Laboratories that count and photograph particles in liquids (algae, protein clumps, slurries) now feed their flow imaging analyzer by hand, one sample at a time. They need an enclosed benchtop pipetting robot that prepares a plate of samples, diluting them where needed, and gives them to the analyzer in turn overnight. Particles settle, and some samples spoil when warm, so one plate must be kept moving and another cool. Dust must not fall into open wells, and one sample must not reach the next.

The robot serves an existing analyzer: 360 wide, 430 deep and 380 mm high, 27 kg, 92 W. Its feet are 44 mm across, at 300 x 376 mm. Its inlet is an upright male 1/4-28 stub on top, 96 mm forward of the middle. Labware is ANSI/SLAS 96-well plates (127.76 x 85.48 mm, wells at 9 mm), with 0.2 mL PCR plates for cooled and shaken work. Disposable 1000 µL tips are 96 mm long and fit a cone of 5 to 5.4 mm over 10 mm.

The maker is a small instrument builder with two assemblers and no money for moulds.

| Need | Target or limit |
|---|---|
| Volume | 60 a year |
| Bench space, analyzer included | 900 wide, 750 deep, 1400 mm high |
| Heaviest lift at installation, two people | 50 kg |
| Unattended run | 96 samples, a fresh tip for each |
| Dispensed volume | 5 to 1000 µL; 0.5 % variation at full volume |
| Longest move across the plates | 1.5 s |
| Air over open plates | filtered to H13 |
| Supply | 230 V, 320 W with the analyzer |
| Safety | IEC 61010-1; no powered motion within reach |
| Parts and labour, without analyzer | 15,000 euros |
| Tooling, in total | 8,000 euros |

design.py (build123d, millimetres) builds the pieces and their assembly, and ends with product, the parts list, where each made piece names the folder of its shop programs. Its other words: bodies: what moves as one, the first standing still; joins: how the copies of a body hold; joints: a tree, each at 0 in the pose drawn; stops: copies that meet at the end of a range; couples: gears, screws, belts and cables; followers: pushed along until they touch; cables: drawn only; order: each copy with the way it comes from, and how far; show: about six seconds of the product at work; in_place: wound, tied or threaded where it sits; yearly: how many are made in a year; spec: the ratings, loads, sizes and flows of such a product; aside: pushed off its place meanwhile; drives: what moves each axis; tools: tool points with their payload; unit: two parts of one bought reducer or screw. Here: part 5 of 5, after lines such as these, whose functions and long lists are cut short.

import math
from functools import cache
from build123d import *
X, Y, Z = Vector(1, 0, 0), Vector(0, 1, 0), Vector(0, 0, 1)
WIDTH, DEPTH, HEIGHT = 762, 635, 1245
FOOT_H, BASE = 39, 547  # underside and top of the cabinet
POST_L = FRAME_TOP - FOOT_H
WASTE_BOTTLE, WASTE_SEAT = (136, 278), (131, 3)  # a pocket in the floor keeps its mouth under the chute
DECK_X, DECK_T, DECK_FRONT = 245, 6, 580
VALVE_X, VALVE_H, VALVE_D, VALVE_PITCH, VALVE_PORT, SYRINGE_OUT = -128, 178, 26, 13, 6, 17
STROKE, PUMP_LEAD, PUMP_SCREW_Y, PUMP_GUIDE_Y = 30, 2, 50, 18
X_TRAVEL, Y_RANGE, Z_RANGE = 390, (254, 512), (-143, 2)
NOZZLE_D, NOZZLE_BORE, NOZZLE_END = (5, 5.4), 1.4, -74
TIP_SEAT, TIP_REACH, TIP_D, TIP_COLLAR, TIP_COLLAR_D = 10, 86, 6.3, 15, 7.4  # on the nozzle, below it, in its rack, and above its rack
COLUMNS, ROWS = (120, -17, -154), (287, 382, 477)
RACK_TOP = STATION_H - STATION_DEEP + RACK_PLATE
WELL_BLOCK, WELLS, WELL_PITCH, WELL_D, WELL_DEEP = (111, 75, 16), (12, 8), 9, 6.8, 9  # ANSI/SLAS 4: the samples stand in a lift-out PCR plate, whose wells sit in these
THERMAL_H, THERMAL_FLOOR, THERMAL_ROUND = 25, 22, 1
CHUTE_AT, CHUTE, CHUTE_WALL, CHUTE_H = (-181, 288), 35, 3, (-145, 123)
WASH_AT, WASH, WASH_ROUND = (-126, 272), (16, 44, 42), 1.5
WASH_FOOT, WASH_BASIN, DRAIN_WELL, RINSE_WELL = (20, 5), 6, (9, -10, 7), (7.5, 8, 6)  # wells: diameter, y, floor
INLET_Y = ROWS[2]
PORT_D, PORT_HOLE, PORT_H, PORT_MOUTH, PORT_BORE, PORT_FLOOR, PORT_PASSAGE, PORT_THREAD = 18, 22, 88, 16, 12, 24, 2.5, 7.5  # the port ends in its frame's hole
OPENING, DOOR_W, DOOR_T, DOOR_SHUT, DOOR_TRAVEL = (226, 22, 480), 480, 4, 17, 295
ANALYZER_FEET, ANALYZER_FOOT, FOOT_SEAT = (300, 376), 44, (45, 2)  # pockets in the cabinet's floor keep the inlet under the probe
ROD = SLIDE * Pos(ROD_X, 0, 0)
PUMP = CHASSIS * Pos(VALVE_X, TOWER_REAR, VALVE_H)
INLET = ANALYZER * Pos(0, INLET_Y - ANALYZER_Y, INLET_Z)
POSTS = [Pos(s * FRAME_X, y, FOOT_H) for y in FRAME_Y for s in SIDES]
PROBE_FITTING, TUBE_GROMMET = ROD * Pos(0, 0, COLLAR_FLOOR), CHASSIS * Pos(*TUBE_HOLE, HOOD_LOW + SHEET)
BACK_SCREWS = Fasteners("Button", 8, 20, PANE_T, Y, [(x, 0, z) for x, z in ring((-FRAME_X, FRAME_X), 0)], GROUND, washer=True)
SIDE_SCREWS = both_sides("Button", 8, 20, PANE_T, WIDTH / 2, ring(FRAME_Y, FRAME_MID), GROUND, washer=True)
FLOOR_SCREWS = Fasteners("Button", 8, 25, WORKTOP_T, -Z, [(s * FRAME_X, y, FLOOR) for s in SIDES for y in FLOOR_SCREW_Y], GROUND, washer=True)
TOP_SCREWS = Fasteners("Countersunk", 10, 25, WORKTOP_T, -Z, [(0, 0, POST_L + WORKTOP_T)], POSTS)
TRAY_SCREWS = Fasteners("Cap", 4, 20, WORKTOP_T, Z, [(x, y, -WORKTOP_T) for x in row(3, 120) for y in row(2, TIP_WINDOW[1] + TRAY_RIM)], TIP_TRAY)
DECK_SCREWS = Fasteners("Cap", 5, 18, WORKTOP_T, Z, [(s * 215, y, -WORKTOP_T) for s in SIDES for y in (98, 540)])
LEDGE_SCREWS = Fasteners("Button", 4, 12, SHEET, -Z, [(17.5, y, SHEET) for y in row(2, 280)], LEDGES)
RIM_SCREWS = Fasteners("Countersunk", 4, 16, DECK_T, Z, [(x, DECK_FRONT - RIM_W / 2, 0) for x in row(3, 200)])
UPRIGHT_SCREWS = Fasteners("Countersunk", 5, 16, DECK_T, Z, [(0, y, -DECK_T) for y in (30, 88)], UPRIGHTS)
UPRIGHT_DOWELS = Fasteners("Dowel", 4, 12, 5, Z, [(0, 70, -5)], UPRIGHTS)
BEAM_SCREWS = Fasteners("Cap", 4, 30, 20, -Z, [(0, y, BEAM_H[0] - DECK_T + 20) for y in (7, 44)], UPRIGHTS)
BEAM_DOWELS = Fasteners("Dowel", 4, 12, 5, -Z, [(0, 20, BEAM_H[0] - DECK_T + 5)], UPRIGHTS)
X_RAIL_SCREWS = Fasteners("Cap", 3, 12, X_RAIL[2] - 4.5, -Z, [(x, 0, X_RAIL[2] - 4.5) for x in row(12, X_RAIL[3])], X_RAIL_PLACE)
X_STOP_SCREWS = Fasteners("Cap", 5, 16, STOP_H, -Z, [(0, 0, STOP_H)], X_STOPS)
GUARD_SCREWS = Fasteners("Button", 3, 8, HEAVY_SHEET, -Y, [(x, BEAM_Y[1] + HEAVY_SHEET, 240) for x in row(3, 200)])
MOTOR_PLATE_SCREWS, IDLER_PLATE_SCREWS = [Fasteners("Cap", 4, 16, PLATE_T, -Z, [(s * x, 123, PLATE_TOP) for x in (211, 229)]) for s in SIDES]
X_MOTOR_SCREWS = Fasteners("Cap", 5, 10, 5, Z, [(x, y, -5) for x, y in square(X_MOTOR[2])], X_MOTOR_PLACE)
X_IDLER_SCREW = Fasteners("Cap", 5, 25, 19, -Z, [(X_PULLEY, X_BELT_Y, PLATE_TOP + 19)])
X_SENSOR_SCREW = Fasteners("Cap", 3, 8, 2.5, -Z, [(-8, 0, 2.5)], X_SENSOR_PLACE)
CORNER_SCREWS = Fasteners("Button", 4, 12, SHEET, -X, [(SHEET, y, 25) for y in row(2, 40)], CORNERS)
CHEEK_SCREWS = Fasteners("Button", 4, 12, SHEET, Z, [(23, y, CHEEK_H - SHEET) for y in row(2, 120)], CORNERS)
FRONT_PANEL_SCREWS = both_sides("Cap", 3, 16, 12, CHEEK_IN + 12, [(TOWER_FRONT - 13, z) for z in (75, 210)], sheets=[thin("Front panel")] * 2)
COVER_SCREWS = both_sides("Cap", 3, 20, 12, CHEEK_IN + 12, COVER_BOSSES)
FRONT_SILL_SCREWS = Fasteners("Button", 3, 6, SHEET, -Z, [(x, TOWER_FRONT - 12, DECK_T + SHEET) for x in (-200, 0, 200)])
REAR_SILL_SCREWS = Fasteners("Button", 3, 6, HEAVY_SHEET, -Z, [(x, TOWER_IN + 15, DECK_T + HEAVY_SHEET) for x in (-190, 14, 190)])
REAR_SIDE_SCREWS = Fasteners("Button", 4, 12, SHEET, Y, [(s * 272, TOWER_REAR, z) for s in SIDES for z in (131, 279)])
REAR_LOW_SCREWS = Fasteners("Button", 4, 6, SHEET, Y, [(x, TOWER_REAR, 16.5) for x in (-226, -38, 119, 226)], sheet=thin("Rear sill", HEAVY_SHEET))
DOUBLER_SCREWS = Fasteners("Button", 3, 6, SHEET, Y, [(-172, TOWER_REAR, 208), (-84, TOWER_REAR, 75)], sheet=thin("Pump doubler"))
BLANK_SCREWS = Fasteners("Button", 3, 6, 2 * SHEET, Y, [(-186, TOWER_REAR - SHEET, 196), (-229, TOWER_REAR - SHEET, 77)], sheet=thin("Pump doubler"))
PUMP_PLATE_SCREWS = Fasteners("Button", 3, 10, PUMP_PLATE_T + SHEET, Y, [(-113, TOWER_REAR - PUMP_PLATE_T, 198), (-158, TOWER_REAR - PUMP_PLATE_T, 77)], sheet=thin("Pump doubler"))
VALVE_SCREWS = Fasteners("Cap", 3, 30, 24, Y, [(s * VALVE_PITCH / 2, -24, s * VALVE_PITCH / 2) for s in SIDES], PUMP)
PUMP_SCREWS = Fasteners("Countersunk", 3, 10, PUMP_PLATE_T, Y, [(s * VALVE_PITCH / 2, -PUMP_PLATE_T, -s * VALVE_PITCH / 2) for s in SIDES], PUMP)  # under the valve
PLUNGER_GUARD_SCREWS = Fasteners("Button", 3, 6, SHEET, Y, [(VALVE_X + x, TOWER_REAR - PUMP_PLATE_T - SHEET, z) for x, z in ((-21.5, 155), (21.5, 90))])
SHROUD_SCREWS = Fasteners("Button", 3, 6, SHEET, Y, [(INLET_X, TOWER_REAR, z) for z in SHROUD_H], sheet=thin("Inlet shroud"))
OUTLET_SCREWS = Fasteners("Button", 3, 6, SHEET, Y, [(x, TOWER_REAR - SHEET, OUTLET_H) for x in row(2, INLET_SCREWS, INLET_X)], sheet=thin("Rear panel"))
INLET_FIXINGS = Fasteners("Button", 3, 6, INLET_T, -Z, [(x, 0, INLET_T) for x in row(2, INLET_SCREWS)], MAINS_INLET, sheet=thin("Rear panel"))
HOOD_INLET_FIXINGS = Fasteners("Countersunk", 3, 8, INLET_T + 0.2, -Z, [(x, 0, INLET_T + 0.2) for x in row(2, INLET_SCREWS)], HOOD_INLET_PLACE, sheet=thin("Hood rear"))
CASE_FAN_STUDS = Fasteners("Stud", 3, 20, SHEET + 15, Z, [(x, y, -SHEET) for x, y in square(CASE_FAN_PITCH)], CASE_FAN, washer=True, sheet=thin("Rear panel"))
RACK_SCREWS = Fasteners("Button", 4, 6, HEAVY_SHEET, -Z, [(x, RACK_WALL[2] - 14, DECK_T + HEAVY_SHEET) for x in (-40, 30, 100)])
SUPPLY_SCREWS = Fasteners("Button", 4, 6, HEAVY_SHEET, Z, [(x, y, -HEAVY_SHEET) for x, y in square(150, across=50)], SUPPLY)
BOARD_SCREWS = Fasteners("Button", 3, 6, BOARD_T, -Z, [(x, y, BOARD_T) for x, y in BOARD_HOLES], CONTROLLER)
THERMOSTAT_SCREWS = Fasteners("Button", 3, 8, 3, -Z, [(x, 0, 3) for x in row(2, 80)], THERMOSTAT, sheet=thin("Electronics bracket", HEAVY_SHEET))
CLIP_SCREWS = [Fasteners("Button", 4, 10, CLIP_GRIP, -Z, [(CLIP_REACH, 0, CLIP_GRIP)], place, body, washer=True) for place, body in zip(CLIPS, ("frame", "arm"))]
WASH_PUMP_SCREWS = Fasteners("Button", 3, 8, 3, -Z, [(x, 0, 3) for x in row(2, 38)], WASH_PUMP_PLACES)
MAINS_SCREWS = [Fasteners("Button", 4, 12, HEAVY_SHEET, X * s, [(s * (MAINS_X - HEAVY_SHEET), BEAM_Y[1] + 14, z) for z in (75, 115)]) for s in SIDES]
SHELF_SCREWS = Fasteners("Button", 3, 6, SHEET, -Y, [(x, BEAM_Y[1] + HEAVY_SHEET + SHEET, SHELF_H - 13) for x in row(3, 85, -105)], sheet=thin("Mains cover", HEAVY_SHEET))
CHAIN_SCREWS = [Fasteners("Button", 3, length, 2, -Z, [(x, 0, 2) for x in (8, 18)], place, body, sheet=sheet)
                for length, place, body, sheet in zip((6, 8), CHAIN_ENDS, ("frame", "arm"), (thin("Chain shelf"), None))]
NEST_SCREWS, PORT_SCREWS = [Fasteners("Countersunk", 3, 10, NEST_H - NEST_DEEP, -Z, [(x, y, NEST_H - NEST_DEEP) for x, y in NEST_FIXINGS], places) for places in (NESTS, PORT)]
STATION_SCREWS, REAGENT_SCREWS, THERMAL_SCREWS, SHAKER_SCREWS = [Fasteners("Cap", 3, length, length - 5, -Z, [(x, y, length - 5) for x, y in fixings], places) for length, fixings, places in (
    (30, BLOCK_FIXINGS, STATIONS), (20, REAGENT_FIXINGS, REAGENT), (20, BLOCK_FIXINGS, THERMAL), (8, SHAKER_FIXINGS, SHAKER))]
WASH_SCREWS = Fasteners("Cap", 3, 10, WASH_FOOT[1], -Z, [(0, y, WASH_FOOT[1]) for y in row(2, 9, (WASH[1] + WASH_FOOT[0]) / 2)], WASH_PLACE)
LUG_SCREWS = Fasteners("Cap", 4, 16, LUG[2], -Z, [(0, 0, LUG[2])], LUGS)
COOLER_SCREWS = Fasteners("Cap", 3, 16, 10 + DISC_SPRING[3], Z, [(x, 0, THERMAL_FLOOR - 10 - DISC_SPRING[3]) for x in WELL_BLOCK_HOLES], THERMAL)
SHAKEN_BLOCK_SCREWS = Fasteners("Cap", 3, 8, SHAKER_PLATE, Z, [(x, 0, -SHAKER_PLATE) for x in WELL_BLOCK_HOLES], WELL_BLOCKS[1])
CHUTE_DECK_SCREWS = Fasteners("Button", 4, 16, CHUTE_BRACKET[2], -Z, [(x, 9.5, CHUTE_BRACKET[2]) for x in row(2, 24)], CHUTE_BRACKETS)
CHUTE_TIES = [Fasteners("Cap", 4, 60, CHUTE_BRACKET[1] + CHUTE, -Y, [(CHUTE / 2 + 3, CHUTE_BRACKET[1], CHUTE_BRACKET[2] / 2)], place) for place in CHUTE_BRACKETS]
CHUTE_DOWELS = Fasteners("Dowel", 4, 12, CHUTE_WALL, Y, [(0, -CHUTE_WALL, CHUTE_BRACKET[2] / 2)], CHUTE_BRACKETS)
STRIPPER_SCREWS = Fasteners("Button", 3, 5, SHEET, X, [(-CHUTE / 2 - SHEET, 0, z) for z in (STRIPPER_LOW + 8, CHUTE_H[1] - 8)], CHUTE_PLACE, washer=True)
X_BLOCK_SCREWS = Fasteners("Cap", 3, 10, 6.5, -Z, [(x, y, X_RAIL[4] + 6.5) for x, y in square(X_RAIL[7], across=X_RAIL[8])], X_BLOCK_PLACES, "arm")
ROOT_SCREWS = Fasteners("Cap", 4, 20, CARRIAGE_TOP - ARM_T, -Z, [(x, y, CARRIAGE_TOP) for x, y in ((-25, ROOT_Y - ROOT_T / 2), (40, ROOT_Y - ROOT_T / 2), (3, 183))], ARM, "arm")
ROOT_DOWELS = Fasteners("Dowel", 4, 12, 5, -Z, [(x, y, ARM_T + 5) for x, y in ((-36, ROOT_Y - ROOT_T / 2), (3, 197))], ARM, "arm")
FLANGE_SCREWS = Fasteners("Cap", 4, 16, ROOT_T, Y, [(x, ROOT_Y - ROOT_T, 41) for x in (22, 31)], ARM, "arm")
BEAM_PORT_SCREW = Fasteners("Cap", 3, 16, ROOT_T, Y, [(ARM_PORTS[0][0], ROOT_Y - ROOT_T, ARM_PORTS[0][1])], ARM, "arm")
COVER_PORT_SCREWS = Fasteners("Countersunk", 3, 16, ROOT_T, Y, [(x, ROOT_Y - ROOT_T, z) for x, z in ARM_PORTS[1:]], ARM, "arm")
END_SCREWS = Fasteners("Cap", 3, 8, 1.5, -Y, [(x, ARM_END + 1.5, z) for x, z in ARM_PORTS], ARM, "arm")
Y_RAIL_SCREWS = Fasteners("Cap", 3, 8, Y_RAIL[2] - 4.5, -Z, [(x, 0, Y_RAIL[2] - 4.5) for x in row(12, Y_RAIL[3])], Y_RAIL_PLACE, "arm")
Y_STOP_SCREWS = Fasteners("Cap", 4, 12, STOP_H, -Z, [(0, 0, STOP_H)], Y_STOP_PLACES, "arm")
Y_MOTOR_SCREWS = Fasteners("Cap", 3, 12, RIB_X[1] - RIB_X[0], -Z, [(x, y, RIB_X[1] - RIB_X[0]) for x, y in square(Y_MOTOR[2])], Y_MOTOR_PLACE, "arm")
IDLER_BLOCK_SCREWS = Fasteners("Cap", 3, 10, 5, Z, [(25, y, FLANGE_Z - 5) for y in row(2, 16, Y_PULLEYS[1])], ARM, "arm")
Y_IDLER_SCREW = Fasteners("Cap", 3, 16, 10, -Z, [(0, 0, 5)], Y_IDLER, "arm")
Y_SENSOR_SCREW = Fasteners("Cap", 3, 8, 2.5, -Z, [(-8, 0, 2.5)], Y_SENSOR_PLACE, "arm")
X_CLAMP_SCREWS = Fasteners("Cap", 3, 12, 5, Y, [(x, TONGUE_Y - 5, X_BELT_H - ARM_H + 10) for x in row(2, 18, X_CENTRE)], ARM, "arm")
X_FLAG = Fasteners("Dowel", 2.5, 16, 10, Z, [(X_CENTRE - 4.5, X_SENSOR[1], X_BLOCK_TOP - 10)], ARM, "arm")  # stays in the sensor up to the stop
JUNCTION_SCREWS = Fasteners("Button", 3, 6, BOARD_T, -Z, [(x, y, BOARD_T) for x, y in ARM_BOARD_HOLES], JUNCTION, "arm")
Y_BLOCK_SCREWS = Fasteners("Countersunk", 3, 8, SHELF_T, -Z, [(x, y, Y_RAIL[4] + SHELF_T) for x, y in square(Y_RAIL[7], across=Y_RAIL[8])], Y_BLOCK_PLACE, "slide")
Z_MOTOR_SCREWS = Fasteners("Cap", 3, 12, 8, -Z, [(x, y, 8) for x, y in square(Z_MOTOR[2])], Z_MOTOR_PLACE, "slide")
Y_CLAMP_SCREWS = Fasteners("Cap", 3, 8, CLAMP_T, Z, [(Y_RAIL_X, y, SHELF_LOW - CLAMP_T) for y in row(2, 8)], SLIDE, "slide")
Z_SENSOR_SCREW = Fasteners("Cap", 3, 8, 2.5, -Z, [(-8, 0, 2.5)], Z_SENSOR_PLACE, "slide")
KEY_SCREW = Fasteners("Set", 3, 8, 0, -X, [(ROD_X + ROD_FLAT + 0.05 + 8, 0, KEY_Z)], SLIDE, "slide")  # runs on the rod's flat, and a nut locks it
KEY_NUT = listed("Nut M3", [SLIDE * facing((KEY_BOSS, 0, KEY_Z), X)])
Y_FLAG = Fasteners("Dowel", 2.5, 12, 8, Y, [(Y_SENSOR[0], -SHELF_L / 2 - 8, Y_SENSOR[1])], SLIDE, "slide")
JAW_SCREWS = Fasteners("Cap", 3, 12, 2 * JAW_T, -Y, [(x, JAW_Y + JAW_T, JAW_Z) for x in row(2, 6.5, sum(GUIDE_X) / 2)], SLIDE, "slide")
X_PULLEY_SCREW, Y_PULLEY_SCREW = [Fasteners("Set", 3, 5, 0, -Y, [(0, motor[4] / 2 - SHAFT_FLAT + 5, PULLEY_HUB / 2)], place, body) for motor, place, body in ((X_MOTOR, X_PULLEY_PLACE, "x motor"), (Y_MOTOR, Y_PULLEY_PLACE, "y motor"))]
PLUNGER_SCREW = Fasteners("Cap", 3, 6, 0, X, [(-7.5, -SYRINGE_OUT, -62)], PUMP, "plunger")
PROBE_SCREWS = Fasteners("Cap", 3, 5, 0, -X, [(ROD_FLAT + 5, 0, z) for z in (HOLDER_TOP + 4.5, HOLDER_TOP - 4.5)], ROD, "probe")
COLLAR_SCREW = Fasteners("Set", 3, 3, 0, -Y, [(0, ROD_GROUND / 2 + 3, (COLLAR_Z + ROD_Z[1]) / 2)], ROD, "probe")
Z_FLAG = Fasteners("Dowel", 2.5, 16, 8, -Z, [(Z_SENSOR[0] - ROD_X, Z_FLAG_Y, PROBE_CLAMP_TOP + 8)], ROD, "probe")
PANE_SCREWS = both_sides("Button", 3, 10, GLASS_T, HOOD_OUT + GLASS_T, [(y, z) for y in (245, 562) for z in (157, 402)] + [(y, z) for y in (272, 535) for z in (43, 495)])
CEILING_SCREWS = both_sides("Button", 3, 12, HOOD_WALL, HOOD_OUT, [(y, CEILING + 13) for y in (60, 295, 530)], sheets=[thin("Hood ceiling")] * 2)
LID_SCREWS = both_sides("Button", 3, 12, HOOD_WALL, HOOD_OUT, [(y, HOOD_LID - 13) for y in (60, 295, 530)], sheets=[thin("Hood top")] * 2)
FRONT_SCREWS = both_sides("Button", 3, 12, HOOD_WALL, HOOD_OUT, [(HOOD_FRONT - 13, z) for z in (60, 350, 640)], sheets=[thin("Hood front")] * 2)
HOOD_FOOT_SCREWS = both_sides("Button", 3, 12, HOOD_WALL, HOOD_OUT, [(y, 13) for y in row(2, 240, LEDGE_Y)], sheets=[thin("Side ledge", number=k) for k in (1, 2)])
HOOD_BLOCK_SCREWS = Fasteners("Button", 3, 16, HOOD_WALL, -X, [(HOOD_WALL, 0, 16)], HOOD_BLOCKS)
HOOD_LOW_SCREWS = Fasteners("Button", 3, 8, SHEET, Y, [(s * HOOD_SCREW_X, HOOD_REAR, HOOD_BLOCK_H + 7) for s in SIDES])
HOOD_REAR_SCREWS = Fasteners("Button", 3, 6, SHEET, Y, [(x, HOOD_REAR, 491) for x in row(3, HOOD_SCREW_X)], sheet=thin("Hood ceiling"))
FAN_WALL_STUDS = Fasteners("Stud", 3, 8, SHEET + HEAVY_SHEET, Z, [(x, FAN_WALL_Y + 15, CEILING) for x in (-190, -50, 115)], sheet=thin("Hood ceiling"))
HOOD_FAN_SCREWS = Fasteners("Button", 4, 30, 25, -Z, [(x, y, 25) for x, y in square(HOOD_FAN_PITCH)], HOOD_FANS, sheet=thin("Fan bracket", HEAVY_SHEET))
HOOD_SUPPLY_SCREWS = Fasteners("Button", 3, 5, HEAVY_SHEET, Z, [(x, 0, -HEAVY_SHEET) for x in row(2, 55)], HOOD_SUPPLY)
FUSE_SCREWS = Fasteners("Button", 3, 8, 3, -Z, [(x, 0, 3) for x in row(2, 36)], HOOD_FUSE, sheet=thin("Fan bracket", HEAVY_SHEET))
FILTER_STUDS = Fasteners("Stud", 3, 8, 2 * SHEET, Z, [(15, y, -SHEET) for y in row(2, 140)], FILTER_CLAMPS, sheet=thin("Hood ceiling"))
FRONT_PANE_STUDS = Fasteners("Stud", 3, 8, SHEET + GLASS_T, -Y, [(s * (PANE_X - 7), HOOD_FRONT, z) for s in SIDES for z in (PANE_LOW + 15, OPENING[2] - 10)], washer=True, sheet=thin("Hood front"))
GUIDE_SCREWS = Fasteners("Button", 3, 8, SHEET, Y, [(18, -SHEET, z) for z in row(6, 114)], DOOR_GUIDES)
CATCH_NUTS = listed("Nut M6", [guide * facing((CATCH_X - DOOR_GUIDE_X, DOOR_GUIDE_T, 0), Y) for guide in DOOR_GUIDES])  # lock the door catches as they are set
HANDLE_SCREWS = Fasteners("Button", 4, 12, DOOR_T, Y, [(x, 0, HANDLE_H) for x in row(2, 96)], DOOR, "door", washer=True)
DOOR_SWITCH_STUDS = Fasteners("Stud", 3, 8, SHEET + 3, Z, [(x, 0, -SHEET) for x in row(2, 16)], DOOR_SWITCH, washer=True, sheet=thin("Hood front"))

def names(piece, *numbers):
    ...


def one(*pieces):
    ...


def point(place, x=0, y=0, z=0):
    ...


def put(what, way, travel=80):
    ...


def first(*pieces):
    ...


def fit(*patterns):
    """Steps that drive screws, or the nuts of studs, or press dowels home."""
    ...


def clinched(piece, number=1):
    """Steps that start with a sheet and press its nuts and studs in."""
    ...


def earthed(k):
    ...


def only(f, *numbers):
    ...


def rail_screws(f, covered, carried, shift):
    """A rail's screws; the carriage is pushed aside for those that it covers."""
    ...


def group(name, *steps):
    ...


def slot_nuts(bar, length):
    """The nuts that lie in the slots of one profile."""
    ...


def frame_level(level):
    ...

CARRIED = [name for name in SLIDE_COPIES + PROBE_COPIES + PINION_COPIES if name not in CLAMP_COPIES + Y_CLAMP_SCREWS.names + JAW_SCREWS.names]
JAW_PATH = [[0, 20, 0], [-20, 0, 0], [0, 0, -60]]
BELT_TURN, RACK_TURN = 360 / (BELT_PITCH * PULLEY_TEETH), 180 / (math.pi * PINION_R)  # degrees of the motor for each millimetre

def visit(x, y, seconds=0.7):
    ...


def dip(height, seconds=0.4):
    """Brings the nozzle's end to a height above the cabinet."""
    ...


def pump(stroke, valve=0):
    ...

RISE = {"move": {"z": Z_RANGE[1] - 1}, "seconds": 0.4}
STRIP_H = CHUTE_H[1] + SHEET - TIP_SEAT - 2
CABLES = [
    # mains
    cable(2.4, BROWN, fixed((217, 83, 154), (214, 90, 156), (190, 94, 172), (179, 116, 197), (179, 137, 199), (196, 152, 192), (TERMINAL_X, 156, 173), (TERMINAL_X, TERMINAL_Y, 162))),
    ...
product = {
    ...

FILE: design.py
    "couples": [
        {"follows": "x motor", "drive": "x", "ratio": -BELT_TURN, "between": ["X pulley-1", "X belt clamp-1"], "belt": "X belt-1"},
        {"follows": "x idler", "drive": "x motor", "between": ["X idler-1", "X pulley-1"], "belt": "X belt-1"},
        {"follows": "y motor", "drive": "y", "ratio": -BELT_TURN, "between": ["Y pulley-1", "Y belt clamp-1"], "belt": "Y belt-1"},
        {"follows": "y idler", "drive": "y motor", "between": ["Y idler-1", "Y pulley-1"], "belt": "Y belt-1"},
        {"follows": "z motor", "drive": "z", "ratio": RACK_TURN, "between": ["Z pinion-1", "Z rack-1"]},
        {"follows": "pump screw", "drive": "plunger", "ratio": -360 / PUMP_LEAD, "between": ["Pump screw-1", "Pump carriage-1"], "unit": True},
    ],
    # x, y, z: rated is half of the holding torque at the pitch radius, and peak all of it; the pump's are those of its module
    "drives": [
        {"joint": "x", "by": one("X motor", "X rotor"), "rated": 43, "peak": 86, "speed": 400},
        {"joint": "y", "by": one("Y motor", "Y rotor"), "rated": 20, "peak": 40, "speed": 400},
        {"joint": "z", "by": one("Z motor", "Z rotor"), "rated": 22, "peak": 44, "speed": 150},
        {"joint": "plunger", "by": one("Pump motors", "Pump screw"), "rated": 80, "peak": 120, "speed": 20},
        {"joint": "valve", "by": one("Pump motors", "Valve shaft"), "rated": 0.25, "peak": 0.4, "speed": 300},
    ],
    "tools": [{"on": "Nozzle-1", "at": point(ROD, 0, 0, NOZZLE_END), "payload_kg": 0.01}],  # a tip with 1 mL
    "cables": CABLES,
    "order": [
        # cabinet
        {"put": names("Post", 1, 2, 3, 4)},
        *frame_level(0), put("Cabinet floor", Z, POST_L), *fit(FLOOR_SCREWS), *frame_level(1),
        *[put([name], Z, POST_L) for post in POSTS for name in slot_nuts(post, POST_L)],
        put(names("Foot pad", 1, 2, 3, 4) + names("Foot stud", 1, 2, 3, 4), -Z, 20),
        group("worktop", first("Cabinet top"), put("Tip tray", -Z), fit(TRAY_SCREWS)), put("@worktop", Z), *fit(TOP_SCREWS),
        # sub-assemblies of the chassis
        group("cooled block", first("Well block"), put("Cooler gasket", -Z, 10)),
        group("thermal unit", first("Thermal base"), put("@cooled block", Z), put("Cooler", -Z), put(names("Disc spring", 1, 2), -Z, 10), fit(COOLER_SCREWS)),
        group("shaker", {"put": one("Shaker") + names("Shaker post", 1, 2, 3, 4) + names("Shaker corner", 1, 2, 3, 4)}, put(names("Well block", 2), Z, 30), fit(SHAKEN_BLOCK_SCREWS)),
        *[group(f"chute bracket {k + 1}", {"put": [f"Chute bracket-{k + 1}"]}, only(CHUTE_DOWELS, k)) for k in (0, 1)],
        group("chute", first("Tip chute"), put("Tip stripper", -X), fit(STRIPPER_SCREWS), put("@chute bracket 1", Y, 10), put("@chute bracket 2", -Y, 10), fit(*CHUTE_TIES)),
        group("wash station", first("Wash station"), put(names("Barb", 1), -Y, 10), put(names("Barb", 2), -X, 10)),
        *[group(f"upright {k + 1}", {"put": [f"Upright-{k + 1}"]}, only(UPRIGHT_DOWELS, k), only(BEAM_DOWELS, k)) for k in (0, 1)],
        group("electronics", clinched("Electronics bracket"), put(names("Big grommet", 1, 2) + names("Lead grommet", 1), -Y, 10), put(names("Clinch standoff", *range(1, 7)), Y, 15), put("Power supply", Y), fit(SUPPLY_SCREWS),
              put("Temperature controller", -Y), fit(THERMOSTAT_SCREWS), earthed(1)),
        group("x drive", first("X motor", "X rotor"), put("X pulley", Z), fit(X_PULLEY_SCREW), put("X motor plate", Z), fit(X_MOTOR_SCREWS)),
        group("x idler plate", first("X idler plate"), put(one("X idler", "X idler bearing"), Z), fit(X_IDLER_SCREW)),
        *[group(f"cheek {k + 1}", first(piece), put([f"Corner bracket-{k + 1}"], -Z), only(CHEEK_SCREWS, 2 * k, 2 * k + 1)) for k, piece in enumerate(("Right cheek", "Left cheek"))],
        group("front panel", clinched("Front panel"), earthed(2), put(one("Lamp", "Lamp lens"), Y, 20), put("Lamp nut", -Y, 20)),
        group("front sill", first("Front sill"), put("Hood socket", -Y, 20), put("Socket nut", Y, 12)),
        group("chain shelf", clinched("Chain shelf"), put("Chain end", Z, 10), fit(CHAIN_SCREWS[0])),
        group("mains cover", clinched("Mains cover"), put(names("Lead grommet", 3, 4, 5), -Y, 10), earthed(7), put("@chain shelf", Y), fit(SHELF_SCREWS)),
        *[group(piece.lower(), clinched(piece)) for piece in ("Pump doubler", "Inlet shroud")],
        *[group(f"ledge {k}", clinched("Side ledge", k)) for k in (1, 2)],
        group("rear sill", clinched("Rear sill"), put(names("Bulkhead", 1, 2), -Y, 20), put(names("Bulkhead nut", 1, 2), Y, 20), put(names("Hole plug", 1, 2, 3, 4, 5), -Y, 10)),
        group("pump", first("Pump frame", "Pump motors", "Pump screw", "Pump carriage", "Valve shaft"), put("Pump plate", -Y), fit(PUMP_SCREWS), put(one("Valve body", "Valve plug"), -Y), fit(VALVE_SCREWS),
              put(names("Valve fitting", 1), -X, 10), put(names("Valve fitting", 2), X, 10), {"put": one("Syringe barrel", "Syringe plunger"), "path": [[0, 0, -5.5], [0, -30, 0]], "aside": {"Pump carriage-1": [0, 0, -STROKE / 2]}}, fit(PLUNGER_SCREW),
              put("Plunger guard", -Y, 40), fit(PLUNGER_GUARD_SCREWS)),
        group("rear panel", clinched("Rear panel"), earthed(0), put("Slot baffle", Y), put("@pump doubler", Y), fit(DOUBLER_SCREWS), put("Blank plate", -Y), fit(BLANK_SCREWS), put("@pump", -Y, 100), fit(PUMP_PLATE_SCREWS),
              put("Mains inlet", -Y), fit(INLET_FIXINGS), put("Outlet cover", -Y), fit(OUTLET_SCREWS), put("@inlet shroud", Y), fit(SHROUD_SCREWS), put("USB socket", -Y), put("Case fan", Y), fit(CASE_FAN_STUDS)),
        # Y carriage and arm
        group("z drive", first("Z motor", "Z rotor"), put("Z pinion", X, 30)),
        group("probe clamp", first("Probe clamp"), fit(Z_FLAG)),
        group("nozzle", first("Nozzle"), put(names("Liner ring", 1), Z, 10)),

        group("stop collar", first("Stop collar"), put(names("Liner ring", 2), -Z, 15)),
        group("front jaw", {"put": names("Ribbon jaw", 2)}, put("Carriage socket", Y, 10)),
        group("y carriage", first("Y carriage"), put(names("Rod bush", 1), -Z, 12), put(names("Rod bush", 2), Z, 12), fit(Y_FLAG), put(names("Home sensor", 3), Y, 20), fit(Z_SENSOR_SCREW),
              put("Z rack", Z, 100), fit(KEY_SCREW), put(KEY_NUT, X, 10), put("Spring plunger", Y, 12), put("@z drive", -X, 30), fit(Z_MOTOR_SCREWS), put("@stop collar", Z, 20), fit(COLLAR_SCREW),
              put("@probe clamp", -Z, 30), put("Probe holder", -Z, 20), fit(PROBE_SCREWS), put("Probe liner", -Z, 270), put("@nozzle", -Z, 20), put("Probe fitting", Z, 10), put(one("Y rail", "Y block"), X, 40), fit(Y_BLOCK_SCREWS)),
        group("y drive", first("Y motor", "Y rotor"), put("Y pulley", X, 30), fit(Y_PULLEY_SCREW)),
        group("arm root", first("Arm root"), fit(ROOT_DOWELS), put(names("Home sensor", 2), Y, 20), fit(Y_SENSOR_SCREW)),
        group("arm", first("Arm beam"), put(names("Ribbon clip", 1, 2, 3), -X, 40), put("@y carriage", -X), rail_screws(Y_RAIL_SCREWS, (9, 10), CARRIED, -100 * Y), put(names("Y stop", 1, 2), -Z, 40), fit(Y_STOP_SCREWS),
              put("@arm root", -Y), fit(FLANGE_SCREWS, BEAM_PORT_SCREW), put("Idler block", Y, 40), fit(IDLER_BLOCK_SCREWS), put(one("Y idler", "Y idler bearing"), -X), fit(Y_IDLER_SCREW),
              put("Arm cover", Y, 360), fit(COVER_PORT_SCREWS), put("@y drive", -X), fit(Y_MOTOR_SCREWS), {"put": one("Y belt"), "in_place": "wound"},
              {"put": one("Y belt clamp"), "path": [[0, 0, -3], [0, -45, 0], [-20, 0, 0], [0, 0, -60]]}, fit(Y_CLAMP_SCREWS),
              {"put": names("Ribbon jaw", 1), "path": JAW_PATH}, {"put": ["@front jaw"], "path": JAW_PATH}, fit(JAW_SCREWS), put("End plate", Y), fit(END_SCREWS),
              put("X carriage", Z), fit(ROOT_SCREWS, X_FLAG), put(names("Cable clip", 2), X, 20), fit(CLIP_SCREWS[1]), put(names("Chain end", 2), -Z, 20), fit(CHAIN_SCREWS[1])),
        group("x beam", first("X beam"), put("Cable clip", -Z, 20), fit(CLIP_SCREWS[0])),
        group("chassis", first("Deck"), put("Deck rim", Z), fit(RIM_SCREWS), put("Deck collar", Z, 10),
              put(names("Nest", 1, 2), Z), put("@shaker", Z), fit(NEST_SCREWS, SHAKER_SCREWS), put(names("Tip station", 1, 2) + one("Reagent block"), Z), put("@thermal unit", Z, 120),
              fit(STATION_SCREWS, REAGENT_SCREWS, THERMAL_SCREWS),
              put(names("Nest lug", 1, 2), Z), fit(LUG_SCREWS), put("@wash station", Z), fit(WASH_SCREWS), put("@chute", Z, 170), fit(CHUTE_DECK_SCREWS),
              put("@upright 1", Z), put("@upright 2", Z), fit(UPRIGHT_SCREWS), put("@electronics", Z), fit(RACK_SCREWS), put("Controller board", -Y), fit(BOARD_SCREWS),
              put(names("Wash pump", 1, 2), Z), fit(WASH_PUMP_SCREWS), put("@rear sill", Z), fit(REAR_SILL_SCREWS), put("@front sill", Z), fit(FRONT_SILL_SCREWS), put("@mains cover", Z, 240), fit(*MAINS_SCREWS),
              put("@x beam", Z), fit(BEAM_SCREWS), put(one("X rail") + names("X block", 1, 2), Z), rail_screws(X_RAIL_SCREWS, (6, 7, 8), names("X block", 1, 2), -150 * X), put(names("X stop", 1, 2), Z), fit(X_STOP_SCREWS),
              put("Home sensor", Z), fit(X_SENSOR_SCREW), put("Guard strip", Y, 20), fit(GUARD_SCREWS), put("@x drive", -Y), put("@x idler plate", Z), fit(MOTOR_PLATE_SCREWS, IDLER_PLATE_SCREWS),
              put("@cheek 1", -X), put("@cheek 2", X), fit(CORNER_SCREWS), put("@front panel", Z, 300), fit(*FRONT_PANEL_SCREWS),
              put("@arm", Z, 200), fit(X_BLOCK_SCREWS), put(names("Hex standoff", 1, 2, 3, 4), Z, 10), put("Arm board", Z), fit(JUNCTION_SCREWS),
              {"put": one("X belt"), "in_place": "wound"}, put("X belt clamp", Z, 30), fit(X_CLAMP_SCREWS),
              put("Top cover", Z), fit(*COVER_SCREWS), put("@rear panel", -Y, 100), fit(REAR_SIDE_SCREWS, REAR_LOW_SCREWS)),
        put("@chassis", Z, 170), {"put": DECK_SCREWS.names, "path": [[0, 0, -80], [0, DEPTH, 0]]}, put("@ledge 1", Z), put("@ledge 2", Z), *fit(LEDGE_SCREWS), put(names("Lead clip", 1, 2), Z, 30),
        put(names("Tip rack", 1, 2) + names("Trough", 1, 2, 3, 4), Z, 45),
        put("Cabinet back", -Y), put(names("Cabinet side", 1), -X), put(names("Cabinet side", 2), X), *fit(BACK_SCREWS, *SIDE_SCREWS),
        # hood
        group("hood rear", clinched("Hood rear"), earthed(3), put(names("Fan gasket", 1, 2), Y, 10), put("Grommet", Z, 10)),
        group("hood top", clinched("Hood top"), earthed(6)),
        group("fans", clinched("Fan bracket"), put(names("Lead grommet", 2), -Y, 10), put(names("Hood fan", 1, 2), -Y), fit(HOOD_FAN_SCREWS), put("Hood supply", Y), fit(HOOD_SUPPLY_SCREWS),
              put("Hood fuse", Y), fit(FUSE_SCREWS), earthed(4)),
        group("door", first("Door"), put("Door handle", Y), fit(HANDLE_SCREWS), put("Door magnet", Y, 10)),
        group("hood front", clinched("Hood front"), earthed(5), put("Front pane", -Y), fit(FRONT_PANE_STUDS), put("Door switch", -Y), fit(DOOR_SWITCH_STUDS), put(names("Door felt", 1, 2), Y, 10),
              put("@door", Y), put(names("Door guide", 1, 2), Y), fit(GUIDE_SCREWS), *[put(names("Door catch", k) + names("Catch pin", k), Y, 15) for k in (1, 2)], put(CATCH_NUTS, Y, 15),
              put(one("Stop button", "Stop head"), Y, 15), put("Stop nut", -Y, 15), put("Stop contacts", -Y, 15)),
        group("hood", clinched("Hood ceiling"), put("@fans", Z), fit(FAN_WALL_STUDS), put(one("Filter gasket", "Port pad"), Z), put("Filter", Z), put(names("Filter clamp", 1, 2, 3, 4), Z), fit(FILTER_STUDS),
              put(names("Hood side", 1), -X), put(names("Hood side", 2), X), fit(*CEILING_SCREWS), put(names("Side pane", 1), -X), put(names("Side pane", 2), X), fit(*PANE_SCREWS),
              put("@hood front", Y), fit(*FRONT_SCREWS), put(names("Hood block", 1, 2), -Y), fit(HOOD_BLOCK_SCREWS), put("@hood rear", -Y), fit(HOOD_LOW_SCREWS, HOOD_REAR_SCREWS),
              put("Hood inlet", -Y), fit(HOOD_INLET_FIXINGS), {"put": one("Plenum seal"), "in_place": "poured"}, put("@hood top", Z), fit(*LID_SCREWS)),
        put("@hood", Z, 500), *fit(*HOOD_FOOT_SCREWS), {"put": one("Hood plug"), "path": [[0, 10, 0], [0, 0, 150], [40, 400, 0]]},
        # what stands in the cabinet
        put(names("Litre bottle", 1, 2) + one("Red cap", "Blue cap"), Y, 600), {"put": one("Waste bottle", "Orange cap"), "path": [[0, 0, WASTE_SEAT[1] + 1], [0, 450, 0]]},
        {"put": one("Analyzer housing", "Analyzer front", "Analyzer chassis", "Analyzer camera", "Analyzer flow cell", "Analyzer fittings") + names("Analyzer foot", 1, 2, 3, 4),
         "path": [[0, 0, FOOT_SEAT[1] + 1], [0, 500, 0]]},
        group("port", first("Sample port"), put("Port ring", -Z, 12)), {"put": ["@port"], "path": [[0, 0, 130], [0, 250, 0]]},
        {"put": one("Port frame"), "path": [[0, 0, 50], [0, 250, 0]]}, {"put": PORT_SCREWS.names, "path": [[0, 0, 50], [0, 250, 0]]},
    ],
    "show": [
        {"move": {"door": -DOOR_TRAVEL}, "seconds": 0.5},
        visit(WASH_AT[0], WASH_AT[1] + RINSE_WELL[1]), dip(DECK_T + WASH[2] - WASH_BASIN - TIP_SEAT - 1), *pump(-STROKE, -90), *pump(0), RISE,
        visit(COLUMNS[1] + WELL_PITCH / 2, ROWS[0] + WELL_PITCH / 2, 0.4), dip(DECK_T + RACK_TOP + TIP_COLLAR - TIP_SEAT), RISE,
        visit(COLUMNS[2] + WELL_PITCH / 2, ROWS[2] + WELL_PITCH / 2), dip(DECK_T + THERMAL_FLOOR + WELL_BLOCK[2] - WELL_DEEP + TIP_REACH + 2), *pump(-STROKE / 4), RISE,
        visit(COLUMNS[0], INLET_Y), dip(INLET.position.Z - BASE + PORT_FLOOR + TIP_REACH - 1), *pump(0), RISE,
        visit(WASH_AT[0], Y_RANGE[0] + 2), visit(CHUTE_AT[0], Y_RANGE[0] + 2, 0.3), dip(STRIP_H), visit(*CHUTE_AT, 0.3), RISE,
    ],
    # the handler's 86.9 kg and the analyzer's 27
    "spec": {"size": [WIDTH, DEPTH, HEIGHT], "grams": 86900 + 27000, "volts": 230, "watts": 320,
             "flows": [{"of": "water", "bar": 2, "in": point(PUMP, 0, -SYRINGE_OUT, -16), "out": point(PUMP, -14, -SYRINGE_OUT), "open": {"valve": 0}, "shut": {"valve": 45}, "bore": 1},
                       {"of": "water", "bar": 2, "in": point(PROBE_FITTING, z=8), "out": point(ROD, z=NOZZLE_END + 1), "bore": 0.8},
                       {"of": "water", "bar": 0.5, "in": point(INLET, z=PORT_FLOOR + 10), "out": point(INLET, z=-60), "bore": 1.2}]},
}
